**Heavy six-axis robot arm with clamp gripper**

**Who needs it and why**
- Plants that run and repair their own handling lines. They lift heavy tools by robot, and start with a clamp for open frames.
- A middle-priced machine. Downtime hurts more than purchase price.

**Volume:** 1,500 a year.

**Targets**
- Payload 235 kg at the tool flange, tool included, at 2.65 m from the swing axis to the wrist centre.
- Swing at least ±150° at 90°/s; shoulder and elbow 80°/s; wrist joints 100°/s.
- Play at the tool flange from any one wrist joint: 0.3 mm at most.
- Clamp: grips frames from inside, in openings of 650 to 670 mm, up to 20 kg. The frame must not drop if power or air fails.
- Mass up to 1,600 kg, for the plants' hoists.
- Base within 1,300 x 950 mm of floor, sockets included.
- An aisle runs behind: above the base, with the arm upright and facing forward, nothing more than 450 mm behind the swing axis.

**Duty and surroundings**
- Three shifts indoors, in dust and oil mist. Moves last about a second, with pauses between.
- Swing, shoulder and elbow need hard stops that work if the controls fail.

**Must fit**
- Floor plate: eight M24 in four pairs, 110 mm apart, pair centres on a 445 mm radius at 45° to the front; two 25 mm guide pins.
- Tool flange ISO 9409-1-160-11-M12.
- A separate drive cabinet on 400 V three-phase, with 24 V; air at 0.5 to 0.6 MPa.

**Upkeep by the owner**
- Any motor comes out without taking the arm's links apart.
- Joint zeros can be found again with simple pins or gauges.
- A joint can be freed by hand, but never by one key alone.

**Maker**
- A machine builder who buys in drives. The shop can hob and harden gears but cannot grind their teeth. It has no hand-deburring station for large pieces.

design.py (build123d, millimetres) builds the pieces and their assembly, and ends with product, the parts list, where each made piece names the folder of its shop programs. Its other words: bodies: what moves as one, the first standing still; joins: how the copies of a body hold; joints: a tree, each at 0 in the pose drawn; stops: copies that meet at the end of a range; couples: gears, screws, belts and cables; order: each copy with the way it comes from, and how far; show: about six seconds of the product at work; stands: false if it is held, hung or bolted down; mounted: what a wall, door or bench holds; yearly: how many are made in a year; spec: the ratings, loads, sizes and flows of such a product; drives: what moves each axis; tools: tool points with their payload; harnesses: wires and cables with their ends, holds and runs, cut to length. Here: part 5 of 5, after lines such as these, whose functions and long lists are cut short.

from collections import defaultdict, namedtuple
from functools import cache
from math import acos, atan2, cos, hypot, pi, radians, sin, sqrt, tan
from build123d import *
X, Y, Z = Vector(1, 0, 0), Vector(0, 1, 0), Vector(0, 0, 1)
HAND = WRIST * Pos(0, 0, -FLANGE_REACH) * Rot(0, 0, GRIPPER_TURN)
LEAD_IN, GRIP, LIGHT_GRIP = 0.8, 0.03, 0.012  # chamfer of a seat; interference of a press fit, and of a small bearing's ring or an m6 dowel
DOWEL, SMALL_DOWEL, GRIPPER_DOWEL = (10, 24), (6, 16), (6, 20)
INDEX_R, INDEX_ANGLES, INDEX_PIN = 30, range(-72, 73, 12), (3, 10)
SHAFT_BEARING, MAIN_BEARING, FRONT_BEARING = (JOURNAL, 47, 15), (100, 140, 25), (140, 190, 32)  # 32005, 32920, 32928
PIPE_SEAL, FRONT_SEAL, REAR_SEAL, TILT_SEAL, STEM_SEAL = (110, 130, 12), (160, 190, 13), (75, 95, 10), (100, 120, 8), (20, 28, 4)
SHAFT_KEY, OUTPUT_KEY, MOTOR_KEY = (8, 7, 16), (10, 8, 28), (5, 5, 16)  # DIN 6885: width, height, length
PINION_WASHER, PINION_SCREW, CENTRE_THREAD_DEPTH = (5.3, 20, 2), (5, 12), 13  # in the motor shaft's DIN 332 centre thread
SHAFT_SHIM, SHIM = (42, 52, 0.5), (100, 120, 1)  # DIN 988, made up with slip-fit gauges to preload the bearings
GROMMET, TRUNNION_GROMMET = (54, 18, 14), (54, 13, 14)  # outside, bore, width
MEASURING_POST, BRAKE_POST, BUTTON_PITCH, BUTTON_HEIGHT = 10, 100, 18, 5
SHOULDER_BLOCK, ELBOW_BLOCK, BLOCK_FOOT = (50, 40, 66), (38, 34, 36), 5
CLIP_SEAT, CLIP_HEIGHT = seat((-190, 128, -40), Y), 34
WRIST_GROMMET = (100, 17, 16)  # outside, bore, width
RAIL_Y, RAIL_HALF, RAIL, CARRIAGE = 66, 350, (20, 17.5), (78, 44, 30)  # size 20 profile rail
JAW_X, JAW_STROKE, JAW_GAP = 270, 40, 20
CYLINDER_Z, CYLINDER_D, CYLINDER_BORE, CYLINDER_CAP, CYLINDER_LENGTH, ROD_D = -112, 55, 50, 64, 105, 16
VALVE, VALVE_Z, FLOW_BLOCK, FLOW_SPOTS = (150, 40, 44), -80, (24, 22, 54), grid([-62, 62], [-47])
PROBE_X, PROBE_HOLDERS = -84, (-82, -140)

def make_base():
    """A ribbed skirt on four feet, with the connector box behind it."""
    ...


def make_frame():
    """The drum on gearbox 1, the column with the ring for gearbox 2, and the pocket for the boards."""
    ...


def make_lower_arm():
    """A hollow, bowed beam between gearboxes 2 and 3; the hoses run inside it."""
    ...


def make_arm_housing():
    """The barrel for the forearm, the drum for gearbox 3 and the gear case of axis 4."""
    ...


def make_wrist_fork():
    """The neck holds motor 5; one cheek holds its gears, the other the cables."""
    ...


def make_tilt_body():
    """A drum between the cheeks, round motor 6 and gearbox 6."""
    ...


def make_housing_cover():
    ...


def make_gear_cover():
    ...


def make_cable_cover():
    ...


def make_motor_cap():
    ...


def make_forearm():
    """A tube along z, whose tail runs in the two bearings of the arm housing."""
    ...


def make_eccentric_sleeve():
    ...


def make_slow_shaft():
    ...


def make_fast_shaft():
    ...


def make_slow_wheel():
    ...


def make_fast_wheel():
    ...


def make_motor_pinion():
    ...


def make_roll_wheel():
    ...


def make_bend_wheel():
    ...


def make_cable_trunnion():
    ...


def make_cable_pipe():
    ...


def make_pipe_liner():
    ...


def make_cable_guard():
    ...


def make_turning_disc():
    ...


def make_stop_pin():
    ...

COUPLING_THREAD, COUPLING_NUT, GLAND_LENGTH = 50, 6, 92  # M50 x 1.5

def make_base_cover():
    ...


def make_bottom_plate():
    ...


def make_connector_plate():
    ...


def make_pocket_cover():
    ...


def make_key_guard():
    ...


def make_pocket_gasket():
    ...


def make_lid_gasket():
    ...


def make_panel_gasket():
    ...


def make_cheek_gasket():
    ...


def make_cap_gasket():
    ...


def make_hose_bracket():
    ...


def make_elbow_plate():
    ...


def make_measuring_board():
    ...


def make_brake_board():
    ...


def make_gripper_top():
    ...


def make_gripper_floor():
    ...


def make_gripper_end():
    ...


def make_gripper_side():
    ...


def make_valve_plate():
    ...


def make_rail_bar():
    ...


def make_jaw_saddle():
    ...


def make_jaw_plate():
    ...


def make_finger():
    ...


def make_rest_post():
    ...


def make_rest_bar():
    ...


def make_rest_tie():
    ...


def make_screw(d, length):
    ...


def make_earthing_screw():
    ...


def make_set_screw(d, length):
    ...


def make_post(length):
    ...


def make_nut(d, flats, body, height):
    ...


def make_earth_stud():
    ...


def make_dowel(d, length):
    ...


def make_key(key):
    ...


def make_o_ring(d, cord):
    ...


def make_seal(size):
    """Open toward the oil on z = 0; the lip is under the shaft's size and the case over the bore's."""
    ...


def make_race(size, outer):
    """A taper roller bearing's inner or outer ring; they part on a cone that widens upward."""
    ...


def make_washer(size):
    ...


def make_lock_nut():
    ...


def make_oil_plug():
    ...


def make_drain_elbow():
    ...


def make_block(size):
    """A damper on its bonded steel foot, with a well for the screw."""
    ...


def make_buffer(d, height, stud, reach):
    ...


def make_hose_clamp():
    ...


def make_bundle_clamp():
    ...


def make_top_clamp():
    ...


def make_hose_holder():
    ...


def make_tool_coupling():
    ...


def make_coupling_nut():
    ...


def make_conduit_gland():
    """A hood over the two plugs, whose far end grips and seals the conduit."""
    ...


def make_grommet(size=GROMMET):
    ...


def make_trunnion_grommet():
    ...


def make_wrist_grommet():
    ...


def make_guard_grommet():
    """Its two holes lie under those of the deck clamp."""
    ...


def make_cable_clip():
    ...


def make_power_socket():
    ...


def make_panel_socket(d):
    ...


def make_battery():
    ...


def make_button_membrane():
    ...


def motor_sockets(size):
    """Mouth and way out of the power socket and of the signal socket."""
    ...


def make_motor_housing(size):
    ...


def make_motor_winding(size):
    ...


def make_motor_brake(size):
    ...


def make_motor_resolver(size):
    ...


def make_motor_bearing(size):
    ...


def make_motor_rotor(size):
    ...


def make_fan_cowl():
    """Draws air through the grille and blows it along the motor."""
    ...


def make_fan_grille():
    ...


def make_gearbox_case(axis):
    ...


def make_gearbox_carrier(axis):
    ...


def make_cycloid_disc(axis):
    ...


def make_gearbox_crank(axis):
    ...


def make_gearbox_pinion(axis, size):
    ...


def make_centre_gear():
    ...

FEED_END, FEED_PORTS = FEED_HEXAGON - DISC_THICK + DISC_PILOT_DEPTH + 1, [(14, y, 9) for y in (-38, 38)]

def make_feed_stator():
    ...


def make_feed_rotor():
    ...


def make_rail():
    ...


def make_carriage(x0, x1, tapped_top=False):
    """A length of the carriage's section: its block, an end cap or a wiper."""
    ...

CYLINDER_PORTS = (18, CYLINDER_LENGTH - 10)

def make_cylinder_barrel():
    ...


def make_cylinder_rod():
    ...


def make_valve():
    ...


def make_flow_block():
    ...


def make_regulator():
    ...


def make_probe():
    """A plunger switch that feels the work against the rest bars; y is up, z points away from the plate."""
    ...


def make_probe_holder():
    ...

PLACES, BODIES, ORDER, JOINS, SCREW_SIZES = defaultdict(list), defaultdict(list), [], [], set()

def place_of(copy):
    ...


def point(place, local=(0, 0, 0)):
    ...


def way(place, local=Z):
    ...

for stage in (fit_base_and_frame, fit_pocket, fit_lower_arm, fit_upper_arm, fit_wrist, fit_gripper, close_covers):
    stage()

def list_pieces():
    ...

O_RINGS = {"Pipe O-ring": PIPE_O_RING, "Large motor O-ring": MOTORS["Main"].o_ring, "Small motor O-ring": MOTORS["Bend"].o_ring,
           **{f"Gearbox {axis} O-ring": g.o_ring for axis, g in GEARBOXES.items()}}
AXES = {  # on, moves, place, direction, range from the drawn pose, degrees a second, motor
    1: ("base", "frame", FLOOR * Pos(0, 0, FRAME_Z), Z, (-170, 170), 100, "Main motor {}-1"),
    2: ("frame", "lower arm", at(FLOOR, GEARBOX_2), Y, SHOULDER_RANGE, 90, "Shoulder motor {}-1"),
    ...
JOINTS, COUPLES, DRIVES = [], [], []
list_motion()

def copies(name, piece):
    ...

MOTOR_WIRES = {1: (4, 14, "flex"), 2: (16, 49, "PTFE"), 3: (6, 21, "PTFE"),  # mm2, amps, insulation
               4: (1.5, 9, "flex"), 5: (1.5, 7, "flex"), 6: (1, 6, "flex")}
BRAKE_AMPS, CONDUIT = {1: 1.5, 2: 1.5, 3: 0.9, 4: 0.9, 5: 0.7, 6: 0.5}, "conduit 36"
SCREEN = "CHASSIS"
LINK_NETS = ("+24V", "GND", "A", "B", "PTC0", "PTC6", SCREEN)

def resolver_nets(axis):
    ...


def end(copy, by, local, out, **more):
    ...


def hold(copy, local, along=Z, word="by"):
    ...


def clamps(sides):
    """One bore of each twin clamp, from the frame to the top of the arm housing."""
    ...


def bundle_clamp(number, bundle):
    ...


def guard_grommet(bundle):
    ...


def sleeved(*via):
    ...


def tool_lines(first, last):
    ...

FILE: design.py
def arm_harness():
    ends = {"power": end("Power socket-1", "heavy-duty", (0, 0, -16), -Z, row=list(Y), amps=70, mm2=16),  # of its largest contacts
            "base earth": end("Earth stud-1", "ring M6", (0, 0, 6), Y, row=list(Z)),
            "plate earth": end("Earth stud-2", "ring M6", (0, 0, 6), Y, row=list(X)), "fan": end("Fan cowl-1", "M8 3", (0, -96, 25), -Y),
            "signal": end("Signal socket-1", "M23", (0, 0, -16), -Z),
            "link": {"board": "Measuring board-1", "ref": "J1"}, "brake supply": {"board": "Brake board-1", "ref": "J1"},
            "brakes": {"board": "Brake board-1", "ref": "J2"},
            "elbow signals": end("Tool coupling-1", "M12 4", (0, 5, -14), -Z), "elbow air": end("Tool coupling-1", "fitting", (0, -14, -14), -Z),
            "feed signals": end("Feed stator-1", "Micro-Fit 2x2", FEED_PORTS[0], X, row=list(X)),
            "feed air": end("Feed stator-1", "fitting", FEED_PORTS[1], X)}
    wires = [[net, f"signal.{pin + len(LINK_NETS)}", f"brake supply.{pin}", f"1 mm2 flex 600 V {colour}", sum(BRAKE_AMPS.values())]
             for pin, (net, colour) in enumerate((("+24V", "red"), ("GND", "blue"), ("RELEASE", "orange")), 1)]
    wires += [["PE", f"power.{pin}", f"{stud} earth.1", "16 mm2 flex 600 V green-yellow"] for pin, stud in ((25, "plate"), (26, "base"))]
    wires += [["FAN", "signal.11", "fan.1", "0.25 mm2 flex 600 V red", 0.5], ["GND", "signal.12", "fan.3", "0.25 mm2 flex 600 V blue", 0.5]]
    colours = ("white", "brown", "green", "yellow", "grey", "pink", "blue", "red")
    cores = lambda nets: [[net, str(pin), str(pin), *(("black", 0) if net == SCREEN else (colours[pin - 1], 0.1))] for pin, net in enumerate(nets, 1)]
    cables = [{"kind": "7x0.14 screened twisted-pair robot cable, the last core its drain wire", "d": 5, "from": "signal", "to": "link",
               "cores": cores(LINK_NETS)}, *tool_lines("elbow", "feed")]
    for axis, (mm2, amps, coat) in MOTOR_WIRES.items():
        housing = AXES[axis][-1].format("housing")
        plugs, more = (("M40" if axis < 3 else "M23", "M12 12"), {"keyed": "numbered sleeves"}) if axis < 5 else (("Mini-Fit 2x3", "Micro-Fit 2x5"),
                {"row": way(place_of(housing), Y if axis == 5 else X)})
        for name, plug, (local, out) in zip((f"motor {axis}", f"resolver {axis}"), plugs, motor_sockets(housing.split()[0])):
            ends[name] = end(housing, plug, local, out, **more)
        ends[f"motor {axis}"]["mm2"] = mm2
        ends[f"input {axis}"] = {"board": "Measuring board-1", "ref": f"J{axis + 1}", "keyed": "numbered sleeves and lengths"}
        wires += [[f"{net}{axis}", f"power.{4 * axis - 4 + pin}", f"motor {axis}.{pin}", f"{mm2} mm2 {coat} 600 V {colour}", amps * (net != "PE")]
                  for pin, (net, colour) in enumerate((("U", "brown"), ("V", "black"), ("W", "grey"), ("PE", "green-yellow")), 1)]
        wires += [[net, f"brakes.{2 * axis - 1 + k}", f"motor {axis}.{5 + k}", f"0.34 mm2 flex 600 V {colour}", BRAKE_AMPS[axis]]
                  for k, (net, colour) in enumerate(((f"BRAKE{axis}", "red"), ("GND", "blue")))]
        cables.append({"kind": "9x0.14 screened twisted-pair robot cable, the last core its drain wire", "d": 5.2,
                       "from": f"input {axis}", "to": f"resolver {axis}", "cores": cores(resolver_nets(axis))})
    holds = {"base": bundle_clamp(2, 0), "guard": guard_grommet(0), "deck": bundle_clamp(1, 0), **clamps((1, 1, 1, -1, -1, -1)),
             "pocket": hold("Grommet-1", (0, 0, GROMMET[2] / 2)), "side": {"at": [470, 400, 1990], "along": [0.4, 0, -0.9]},
             "elbow": hold("Hose holder-2", (0, 0, -3)), "rear": hold("Hose holder-1", (0, 0, -3)),
             "wrist": hold("Wrist grommet-1", (0, 0, WRIST_GROMMET[2] / 2)),
             "cheek": hold("Cable clip-1", (0, 0, CLIP_HEIGHT), X), "trunnion": hold("Trunnion grommet-1", (0, 0, TRUNNION_GROMMET[2] / 2)),
             "join": {"at": [130, 265, 1735], "along": [-1, 0, 0]}}
    runs = [
        ["power", 280, [-560, -150, 170], [-640, -175, 185], "plate earth"], ["power", 235, "base earth"],
        ["side", 270, [470, 330, 1900], "fan"],
        sleeved("power", 130, "base"), sleeved("signal", 190, "base"),
        # Shut in by base, pipe liner and cable guard, the wires lie loose, so that each takes the twist of axis 1 by itself.
        ["base", 925, [-250, -50, 105], [-50, -10, 130], [0, -10, 300], "guard"], sleeved("guard", 31, "deck"),
        sleeved("deck", 460, [-15, 25, 690], [-60, 215, 700], [-120, 250, 725], "motor 1"),
        ["deck", 595, [-20, 25, 700], [-55, 200, 750], [-165, 255, 750], "resolver 1"],
        sleeved("deck", 535, [25, 40, 690], [45, 290, 735], [80, 380, 756], "motor 2"),
        ["deck", 605, [30, 45, 700], [70, 300, 770], [110, 385, 804], "resolver 2"],
        sleeved("deck", 350, [-10, 30, 690], [-25, 140, 730], "pocket"),
        ["pocket", 225, "link"], sleeved("pocket", 245, "brake supply"), sleeved("pocket", 205, "brakes"),
        *[["pocket", 210 if axis < 4 else 235, f"input {axis}"] for axis in AXES],
        sleeved("deck", 185, "c1"),
        {"via": ["c1", 770, [-25, 160, 905], [-75, 275, 740], "c2", 560, [-345, 10, 537], "c3", 900, [60, -260, 580], [250, -235, 800], "c4", 414,
                 "c5", 1180, [291, -265, 1790], [295, -345, 1960], [370, -340, 2170], "c6",
                 620, [345, 230, 2260], "side", 410, [520, 320, 1790], "elbow", 248, "join", 730, [-90, 160, 1850], [-130, 30, 2040], "rear"],
         "cover": CONDUIT},
        sleeved("side", 420, [540, 330, 1900], [560, 190, 1930], "motor 3"), ["side", 450, [545, 330, 1880], [555, 190, 1885], "resolver 3"],
        sleeved("side", 280, [420, 430, 2080], [350, 440, 2090], "motor 4"), ["side", 265, [420, 420, 2060], [350, 420, 2060], "resolver 4"],
        ["elbow signals", 250, "join"], ["elbow air", 300, "join"], sleeved("rear", 995, "wrist"),
        sleeved("wrist", 410, [1040, 35, 2115], [1095, 120, 2100], [1160, 185, 2097], "motor 5"),
        ["wrist", 415, [1040, 35, 2115], [1095, 120, 2125], [1160, 185, 2133], "resolver 5"],
        sleeved("wrist", 445, [1040, 35, 2110], [1098, 120, 2080], [1180, 165, 2060], "cheek"),
        ["cheek", 395, [1480, 175, 2045], [1560, 180, 2085], [1530, 180, 2125], "trunnion"],
        ["trunnion", 200, [1515, 62, 2135], [1556, 62, 2205], "motor 6"], ["trunnion", 205, [1490, 62, 2135], [1447, 62, 2205], "resolver 6"],
        ["trunnion", 205, [1512, 62, 2140], [1538, 62, 2222], "feed signals"], ["trunnion", 215, [1493, 62, 2140], [1467, 62, 2222], "feed air"],
    ]
    return {"name": "Arm", "after": "@gearbox 6", "ends": ends, "holds": holds, "runs": runs, "wires": wires, "cables": cables}


def tool_harness():
    ends = {"base signals": end("Tool socket-1", "M12 4", (0, 0, -16), -Z), "base air": end("Air inlet-1", "fitting", (0, 0, -16), -Z),
            "elbow signals": end("Tool coupling-1", "M12 4", (0, 5, 16), Z), "elbow air": end("Tool coupling-1", "fitting", (0, -14, 16), Z)}
    holds = {"base": bundle_clamp(2, 1), "guard": guard_grommet(1), "deck": bundle_clamp(1, 1), **clamps((-1, -1, -1, 1, 1, 1)),
             "cuff": {**hold("Conduit gland-1", (0, 0, GLAND_LENGTH - 8)), "after": "Conduit gland-1"}}
    runs = [["base signals", 265, "base"], ["base air", 345, "base"],
            sleeved("base", 985, [-250, -30, 72], [-20, 20, 115], [10, 20, 240], [26, 14, 440], "guard", 31, "deck", 185, "c1"),
            {"via": ["c1", 890, [35, 190, 915], [-35, 315, 700], "c2", 545, [-330, 10, 475], "c3", 980, [90, -265, 520], [320, -235, 790], "c4", 414,
                     "c5", 1200, [349, -265, 1790], [355, -345, 1960], [430, -330, 2170], "c6",
                     1000, [420, 240, 2260], [570, 330, 2030], [590, 230, 1780], "cuff"], "cover": CONDUIT},
            ["cuff", 35, "elbow signals"], ["cuff", 78, "elbow air"]]
    return {"name": "Tool hose", "after": "@turning disc", "ends": ends, "holds": holds, "runs": runs, "cables": tool_lines("base", "elbow")}


def line(name, length, first, last, cable, after="@valve plate"):
    return {"name": name, "after": after, "ends": {"a": first, "b": last}, "runs": [["a", length, "b"]],
            "cables": [{**cable, "from": "a", "to": "b"}]}


def gripper_harnesses():
    signals, air = tool_lines("a", "b")
    lines = [line("Valve signals", 170, end("Feed rotor-1", "lead", (0, 5, FEED_END), -Z),
                  end("Valve-1", "Micro-Fit 2x2", (-10, -6, 0), -Z, row=way(HAND, X)), signals, "@gripper"),
             line("Valve air", 170, end("Feed rotor-1", "fitting", (0, -4, FEED_END), -Z), end("Valve-1", "fitting", (8, -6, 0), -Z), air, "@gripper"),
             line("Probe lead", 95, end("Probe-1", "lead", (0, PROBE_HOLDERS[0] + 22, 22), Y),
                  end("Valve-1", "JST PH 2", (-20, VALVE[2] / 2 + 4, 22), Y, row=way(HAND, Y)),
                  {"kind": "2x0.14 cable", "d": 3, "cores": [["TOOL24", "1", "1", "brown", 0.02], ["PROBE", "2", "2", "black", 0.02]]})]
    for n, side, jaw in ((1, 1, "right jaw"), (2, -1, "left jaw")):
        for word, x, flank, z, supply, stub in (("out", 46, -side, CYLINDER_PORTS[0], 85, 56), ("in", 30, side, CYLINDER_PORTS[1], 205, 125)):
            block = f"Flow block-{2 * n - (flank < 0)}"
            lines += [line(f"Jaw {n} {word} supply", supply, end("Valve-1", "fitting", (side * x, 6, 0), -Z),
                           end(block, "fitting", (0, 0, 0), -Z, after=f"@{jaw} cylinder"), air),
                      line(f"Jaw {n} {word}", stub, end(block, "fitting", (0, -FLOW_BLOCK[2] / 2, FLOW_BLOCK[0] / 2), -Y),
                           end(f"Cylinder barrel-{n}", "fitting", (flank * CYLINDER_CAP / 2, 0, z), X * flank), air)]
    return lines


HARNESSES = [arm_harness(), tool_harness(), *gripper_harnesses(),
             line("Oil drain", 580, end("Drain elbow-1", "fitting", (-24, 0, 18), -X), end("Drain coupling-1", "fitting", (0, 0, -16), -Z),
                  {"kind": "PU hose 10x7", "d": 10}, "Drain coupling-1"),
             {"name": "Battery", "after": "Measuring board-1",
              "ends": {"a": end("Battery-1", "lead", (18, -15, 16), X), "b": {"board": "Measuring board-1", "ref": "J8"}}, "runs": [["a", 160, "b"]],
              "wires": [["BAT", "a.1", "b.1", "AWG26 red", 0.05], ["GND", "a.2", "b.2", "AWG26 black", 0.05]]}]


if __name__ == "__main__":
    assembly = Compound(children=[
        *copies("Base", make_base()),  # Base
        *copies("Frame", make_frame()),  # Frame
        *copies("Pipe seal", make_seal(PIPE_SEAL)),  # Pipe seal
        *copies("Gearbox 1 case", make_gearbox_case(1)),  # Gearbox 1 case
        *copies("Gearbox 1 carrier", make_gearbox_carrier(1)),  # Gearbox 1 carrier
        *copies("Gearbox 1 cycloid disc", make_cycloid_disc(1)),  # Gearbox 1 cycloid disc
        *copies("Gearbox 1 crank", make_gearbox_crank(1)),  # Gearbox 1 crank
        *copies("Centre gear", make_centre_gear()),  # Centre gear
        *copies("Gearbox 1 O-ring", make_o_ring(*O_RINGS["Gearbox 1 O-ring"])),  # Gearbox 1 O-ring
        *copies("Stop pin", make_stop_pin()),  # Stop pin
        *copies("Set screw", make_set_screw(10, 16)),  # Set screw
        *copies("Cable pipe", make_cable_pipe()),  # Cable pipe
        *copies("Pipe liner", make_pipe_liner()),  # Pipe liner
        *copies("Cable guard", make_cable_guard()),  # Cable guard
        *copies("Guard grommet", make_guard_grommet()),  # Guard grommet
        *copies("Pipe O-ring", make_o_ring(*O_RINGS["Pipe O-ring"])),  # Pipe O-ring
        *copies("Oil plug", make_oil_plug()),  # Oil plug
        *copies("Hose bracket", make_hose_bracket()),  # Hose bracket
        *copies("Hose clamp", make_hose_clamp()),  # Hose clamp
        *copies("Bundle clamp", make_bundle_clamp()),  # Bundle clamp
        *copies("Main motor housing", make_motor_housing("Main")),  # Main motor housing
        *copies("Main motor winding", make_motor_winding("Main")),  # Main motor winding
        *copies("Main motor brake", make_motor_brake("Main")),  # Main motor brake
        *copies("Main motor resolver", make_motor_resolver("Main")),  # Main motor resolver
        *copies("Main motor rotor", make_motor_rotor("Main")),  # Main motor rotor
        *copies("Main motor bearing", make_motor_bearing("Main")),  # Main motor bearing
        *copies("Large motor O-ring", make_o_ring(*O_RINGS["Large motor O-ring"])),  # Large motor O-ring
        *copies("Gearbox 1 pinion", make_gearbox_pinion(1, "Main")),  # Gearbox 1 pinion
        *copies("Bottom plate", make_bottom_plate()),  # Bottom plate
        *copies("Drain elbow", make_drain_elbow()),  # Drain elbow
        *copies("Drain coupling", make_panel_socket(16)),  # Drain coupling
        *copies("Panel gasket", make_panel_gasket()),  # Panel gasket
        *copies("Connector plate", make_connector_plate()),  # Connector plate
        *copies("Earth stud", make_earth_stud()),  # Earth stud
        *copies("Earthing screw", make_earthing_screw()),  # Earthing screw
        *copies("Power socket", make_power_socket()),  # Power socket
        *copies("Signal socket", make_panel_socket(23)),  # Signal socket
        *copies("Tool socket", make_panel_socket(12)),  # Tool socket
        *copies("Air inlet", make_panel_socket(10)),  # Air inlet
        *copies("Grommet", make_grommet()),  # Grommet
        *copies("Battery", make_battery()),  # Battery
        *copies("Short post", make_post(MEASURING_POST)),  # Short post
        *copies("Measuring board", make_measuring_board()),  # Measuring board
        *copies("Long post", make_post(BRAKE_POST)),  # Long post
        *copies("Brake board", make_brake_board()),  # Brake board
        *copies("Gearbox 2 case", make_gearbox_case(2)),  # Gearbox 2 case
        *copies("Gearbox 2 carrier", make_gearbox_carrier(2)),  # Gearbox 2 carrier
        *copies("Gearbox 2 cycloid disc", make_cycloid_disc(2)),  # Gearbox 2 cycloid disc
        *copies("Gearbox 2 crank", make_gearbox_crank(2)),  # Gearbox 2 crank
        *copies("Gearbox 2 O-ring", make_o_ring(*O_RINGS["Gearbox 2 O-ring"])),  # Gearbox 2 O-ring
        *copies("Lower arm", make_lower_arm()),  # Lower arm
        *copies("Shoulder damper", make_block(SHOULDER_BLOCK)),  # Shoulder damper
        *copies("Elbow damper", make_block(ELBOW_BLOCK)),  # Elbow damper
        *copies("Shoulder motor housing", make_motor_housing("Shoulder")),  # Shoulder motor housing
        *copies("Shoulder motor winding", make_motor_winding("Shoulder")),  # Shoulder motor winding
        *copies("Shoulder motor brake", make_motor_brake("Shoulder")),  # Shoulder motor brake
        *copies("Shoulder motor resolver", make_motor_resolver("Shoulder")),  # Shoulder motor resolver
        *copies("Shoulder motor rotor", make_motor_rotor("Shoulder")),  # Shoulder motor rotor
        *copies("Shoulder motor bearing", make_motor_bearing("Shoulder")),  # Shoulder motor bearing
        *copies("Damper", make_buffer(30, 26, 8, 12)),  # Damper
        *copies("Gearbox 2 pinion", make_gearbox_pinion(2, "Shoulder")),  # Gearbox 2 pinion
        *copies("Arm housing", make_arm_housing()),  # Arm housing
        *copies("Gearbox 3 case", make_gearbox_case(3)),  # Gearbox 3 case
        *copies("Gearbox 3 carrier", make_gearbox_carrier(3)),  # Gearbox 3 carrier
        *copies("Gearbox 3 cycloid disc", make_cycloid_disc(3)),  # Gearbox 3 cycloid disc
        *copies("Gearbox 3 crank", make_gearbox_crank(3)),  # Gearbox 3 crank
        *copies("Gearbox 3 O-ring", make_o_ring(*O_RINGS["Gearbox 3 O-ring"])),  # Gearbox 3 O-ring
        *copies("Elbow motor housing", make_motor_housing("Elbow")),  # Elbow motor housing
        *copies("Elbow motor winding", make_motor_winding("Elbow")),  # Elbow motor winding
        *copies("Elbow motor brake", make_motor_brake("Elbow")),  # Elbow motor brake
        *copies("Elbow motor resolver", make_motor_resolver("Elbow")),  # Elbow motor resolver
        *copies("Elbow motor rotor", make_motor_rotor("Elbow")),  # Elbow motor rotor
        *copies("Elbow motor bearing", make_motor_bearing("Elbow")),  # Elbow motor bearing
        *copies("Gearbox 3 pinion", make_gearbox_pinion(3, "Elbow")),  # Gearbox 3 pinion
        *copies("Front bearing outer ring", make_race(FRONT_BEARING, outer=True)),  # Front bearing outer ring
        *copies("Front bearing inner ring", make_race(FRONT_BEARING, outer=False)),  # Front bearing inner ring
        *copies("Front seal", make_seal(FRONT_SEAL)),  # Front seal
        *copies("Forearm", make_forearm()),  # Forearm
        *copies("Main bearing outer ring", make_race(MAIN_BEARING, outer=True)),  # Main bearing outer ring
        *copies("Main bearing inner ring", make_race(MAIN_BEARING, outer=False)),  # Main bearing inner ring
        *copies("Wheel key", make_key(OUTPUT_KEY)),  # Wheel key
        *copies("Index pin", make_dowel(*INDEX_PIN)),  # Index pin
        *copies("Eccentric sleeve", make_eccentric_sleeve()),  # Eccentric sleeve
        *copies("Shaft shim", make_washer(SHAFT_SHIM)),  # Shaft shim
        *copies("Shaft bearing outer ring", make_race(SHAFT_BEARING, outer=True)),  # Shaft bearing outer ring
        *copies("Shaft bearing inner ring", make_race(SHAFT_BEARING, outer=False)),  # Shaft bearing inner ring
        *copies("Roll wheel", make_roll_wheel()),  # Roll wheel
        *copies("Lock nut", make_lock_nut()),  # Lock nut
        *copies("Fast shaft", make_fast_shaft()),  # Fast shaft
        *copies("Shaft key", make_key(SHAFT_KEY)),  # Shaft key
        *copies("Fast wheel", make_fast_wheel()),  # Fast wheel
        *copies("Slow shaft", make_slow_shaft()),  # Slow shaft
        *copies("Slow wheel", make_slow_wheel()),  # Slow wheel
        *copies("Cover dowel", make_dowel(*SMALL_DOWEL)),  # Cover dowel
        *copies("Housing cover", make_housing_cover()),  # Housing cover
        *copies("Rear seal", make_seal(REAR_SEAL)),  # Rear seal
        *copies("Roll motor housing", make_motor_housing("Roll")),  # Roll motor housing
        *copies("Roll motor winding", make_motor_winding("Roll")),  # Roll motor winding
        *copies("Roll motor brake", make_motor_brake("Roll")),  # Roll motor brake
        *copies("Roll motor resolver", make_motor_resolver("Roll")),  # Roll motor resolver
        *copies("Roll motor rotor", make_motor_rotor("Roll")),  # Roll motor rotor
        *copies("Roll motor bearing", make_motor_bearing("Roll")),  # Roll motor bearing
        *copies("Motor pinion", make_motor_pinion()),  # Motor pinion
        *copies("Pinion washer", make_washer(PINION_WASHER)),  # Pinion washer
        *copies("Fan cowl", make_fan_cowl()),  # Fan cowl
        *copies("Fan grille", make_fan_grille()),  # Fan grille
        *copies("Hose holder", make_hose_holder()),  # Hose holder
        *copies("Top clamp", make_top_clamp()),  # Top clamp
        *copies("Elbow plate", make_elbow_plate()),  # Elbow plate
        *copies("Tool coupling", make_tool_coupling()),  # Tool coupling
        *copies("Coupling nut", make_coupling_nut()),  # Coupling nut
        *copies("Conduit gland", make_conduit_gland()),  # Conduit gland
        *copies("Dowel", make_dowel(*DOWEL)),  # Dowel
        *copies("Wrist fork", make_wrist_fork()),  # Wrist fork
        *copies("Wrist grommet", make_wrist_grommet()),  # Wrist grommet
        *copies("Tilt seal", make_seal(TILT_SEAL)),  # Tilt seal
        *copies("Tilt body", make_tilt_body()),  # Tilt body
        *copies("Shim pack", make_washer(SHIM)),  # Shim pack
        *copies("Cable trunnion", make_cable_trunnion()),  # Cable trunnion
        *copies("Trunnion grommet", make_trunnion_grommet()),  # Trunnion grommet
        *copies("Cable clip", make_cable_clip()),  # Cable clip
        *copies("Bend wheel", make_bend_wheel()),  # Bend wheel
        *copies("Gear cover", make_gear_cover()),  # Gear cover
        *copies("Bend motor housing", make_motor_housing("Bend")),  # Bend motor housing
        *copies("Bend motor winding", make_motor_winding("Bend")),  # Bend motor winding
        *copies("Bend motor brake", make_motor_brake("Bend")),  # Bend motor brake
        *copies("Bend motor resolver", make_motor_resolver("Bend")),  # Bend motor resolver
        *copies("Bend motor rotor", make_motor_rotor("Bend")),  # Bend motor rotor
        *copies("Bend motor bearing", make_motor_bearing("Bend")),  # Bend motor bearing
        *copies("Small motor O-ring", make_o_ring(*O_RINGS["Small motor O-ring"])),  # Small motor O-ring
        *copies("Gearbox 6 case", make_gearbox_case(6)),  # Gearbox 6 case
        *copies("Gearbox 6 carrier", make_gearbox_carrier(6)),  # Gearbox 6 carrier
        *copies("Gearbox 6 cycloid disc", make_cycloid_disc(6)),  # Gearbox 6 cycloid disc
        *copies("Gearbox 6 crank", make_gearbox_crank(6)),  # Gearbox 6 crank
        *copies("Gearbox 6 O-ring", make_o_ring(*O_RINGS["Gearbox 6 O-ring"])),  # Gearbox 6 O-ring
        *copies("Stem seal", make_seal(STEM_SEAL)),  # Stem seal
        *copies("Gearbox plug", make_set_screw(10, 8)),  # Gearbox plug
        *copies("Turn motor housing", make_motor_housing("Turn")),  # Turn motor housing
        *copies("Turn motor winding", make_motor_winding("Turn")),  # Turn motor winding
        *copies("Turn motor brake", make_motor_brake("Turn")),  # Turn motor brake
        *copies("Turn motor resolver", make_motor_resolver("Turn")),  # Turn motor resolver
        *copies("Turn motor rotor", make_motor_rotor("Turn")),  # Turn motor rotor
        *copies("Turn motor bearing", make_motor_bearing("Turn")),  # Turn motor bearing
        *copies("Gearbox 6 pinion", make_gearbox_pinion(6, "Turn")),  # Gearbox 6 pinion
        *copies("Feed stator", make_feed_stator()),  # Feed stator
        *copies("Feed rotor", make_feed_rotor()),  # Feed rotor
        *copies("Turning disc", make_turning_disc()),  # Turning disc
        *copies("Tool dowel", make_dowel(12, 28)),  # Tool dowel
        *copies("Gripper top", make_gripper_top()),  # Gripper top
        *copies("Gripper dowel", make_dowel(GRIPPER_DOWEL[0] + LIGHT_GRIP, GRIPPER_DOWEL[1])),  # Gripper dowel
        *copies("Gripper end", make_gripper_end()),  # Gripper end
        *copies("Cylinder barrel", make_cylinder_barrel()),  # Cylinder barrel
        *copies("Cylinder rod", make_cylinder_rod()),  # Cylinder rod
        *copies("Flow block", make_flow_block()),  # Flow block
        *copies("Gripper floor", make_gripper_floor()),  # Gripper floor
        *copies("Rail bar", make_rail_bar()),  # Rail bar
        *copies("Rail", make_rail()),  # Rail
        *copies("Carriage", make_carriage(-25, 25, True)),  # Carriage
        *copies("Carriage cap", make_carriage(25, 36)),  # Carriage cap
        *copies("Carriage wiper", make_carriage(36, CARRIAGE[0] / 2)),  # Carriage wiper
        *copies("Rest post", make_rest_post()),  # Rest post
        *copies("Rest bar", make_rest_bar()),  # Rest bar
        *copies("Jaw saddle", make_jaw_saddle()),  # Jaw saddle
        *copies("Finger", make_finger()),  # Finger
        *copies("Finger pad", make_buffer(34, 52, 8, 9)),  # Finger pad
        *copies("Jaw plate", make_jaw_plate()),  # Jaw plate
        *copies("Jaw nut", make_nut(12, 18, 10.8, 14.4)),  # Jaw nut
        *copies("Valve plate", make_valve_plate()),  # Valve plate
        *copies("Valve", make_valve()),  # Valve
        *copies("Regulator", make_regulator()),  # Regulator
        *copies("Probe", make_probe()),  # Probe
        *copies("Probe holder", make_probe_holder()),  # Probe holder
        *copies("Gripper side", make_gripper_side()),  # Gripper side
        *copies("Rest tie", make_rest_tie()),  # Rest tie
        *copies("Lid gasket", make_lid_gasket()),  # Lid gasket
        *copies("Base cover", make_base_cover()),  # Base cover
        *copies("Cap gasket", make_cap_gasket()),  # Cap gasket
        *copies("Motor cap", make_motor_cap()),  # Motor cap
        *copies("Cheek gasket", make_cheek_gasket()),  # Cheek gasket
        *copies("Cable cover", make_cable_cover()),  # Cable cover
        *copies("Pocket gasket", make_pocket_gasket()),  # Pocket gasket
        *copies("Pocket cover", make_pocket_cover()),  # Pocket cover
        *copies("Button membrane", make_button_membrane()),  # Button membrane
        *copies("Key guard", make_key_guard()),  # Key guard
        *copies("Screw M3x6", make_screw(3, 6)),  # Screw M3x6
        *copies("Screw M3x20", make_screw(3, 20)),  # Screw M3x20
        *copies("Screw M4x12", make_screw(4, 12)),  # Screw M4x12
        *copies("Screw M4x22", make_screw(4, 22)),  # Screw M4x22
        *copies("Screw M5x12", make_screw(5, 12)),  # Screw M5x12
        *copies("Screw M5x16", make_screw(5, 16)),  # Screw M5x16
        *copies("Screw M5x20", make_screw(5, 20)),  # Screw M5x20
        *copies("Screw M6x12", make_screw(6, 12)),  # Screw M6x12
        *copies("Screw M6x16", make_screw(6, 16)),  # Screw M6x16
        *copies("Screw M6x20", make_screw(6, 20)),  # Screw M6x20
        *copies("Screw M6x25", make_screw(6, 25)),  # Screw M6x25
        *copies("Screw M6x80", make_screw(6, 80)),  # Screw M6x80
        *copies("Screw M8x20", make_screw(8, 20)),  # Screw M8x20
        *copies("Screw M8x25", make_screw(8, 25)),  # Screw M8x25
        *copies("Screw M8x30", make_screw(8, 30)),  # Screw M8x30
        *copies("Screw M8x40", make_screw(8, 40)),  # Screw M8x40
        *copies("Screw M8x45", make_screw(8, 45)),  # Screw M8x45
        *copies("Screw M8x60", make_screw(8, 60)),  # Screw M8x60
        *copies("Screw M10x25", make_screw(10, 25)),  # Screw M10x25
        *copies("Screw M10x30", make_screw(10, 30)),  # Screw M10x30
        *copies("Screw M12x30", make_screw(12, 30)),  # Screw M12x30
        *copies("Screw M12x35", make_screw(12, 35)),  # Screw M12x35
        *copies("Screw M12x50", make_screw(12, 50)),  # Screw M12x50
        *copies("Screw M12x60", make_screw(12, 60)),  # Screw M12x60
        *copies("Screw M12x80", make_screw(12, 80)),  # Screw M12x80
        *copies("Screw M12x100", make_screw(12, 100)),  # Screw M12x100
        *copies("Screw M16x50", make_screw(16, 50)),  # Screw M16x50
        *copies("Screw M16x60", make_screw(16, 60)),  # Screw M16x60
    ])

product = {
    "name": "Six-axis industrial robot arm with clamp gripper",
    "yearly": 1500,
    "pieces": list_pieces(),
    "bodies": dict(BODIES),
    "joins": JOINS,
    "joints": JOINTS,
    "couples": COUPLES,
    "drives": DRIVES,
    "stops": [{"joint": jaw, "at": end, "between": [f"Cylinder rod-{n}", f"Cylinder barrel-{n}"]} for n, jaw in ((1, "right jaw"), (2, "left jaw"))
              for end in (0, JAW_STROKE)],
    "tools": [{"on": "Turning disc-1", "at": point(HAND), "payload_kg": 235}],
    "harnesses": HARNESSES,
    "order": ORDER,
    "show": [
        {"move": {"axis 1": -35, "axis 2": 38, "axis 3": 18, "axis 5": -56, "axis 6": -35, "right jaw": JAW_STROKE, "left jaw": JAW_STROKE},
         "seconds": 1.4},
        {"move": {"right jaw": 0, "left jaw": 10}, "seconds": 0.4},
        {"move": {"axis 1": 10, "axis 2": 0, "axis 3": -10, "axis 5": -20, "axis 6": 0}, "seconds": 1.2},
        {"move": {"axis 1": 55, "axis 2": 22, "axis 3": -25, "axis 4": 90, "axis 5": -45, "axis 6": 100}, "seconds": 1.3},
        {"move": {"right jaw": JAW_STROKE, "left jaw": JAW_STROKE}, "seconds": 0.4},
        {"move": {drive["joint"]: 0 for drive in DRIVES}, "seconds": 1.5},
    ],
    "stands": False,
    "mounted": ["Base-1"],
    "spec": {"grams": 1_275_000 + 20_000,  # the arm, and an estimate for its gripper
             "volts": 400, "mates": [["Turning disc-1", "PCD 160"]], "loads": [{"on": "Turning disc-1", "newtons": 2305, "way": [0, 0, -1]}]},
}
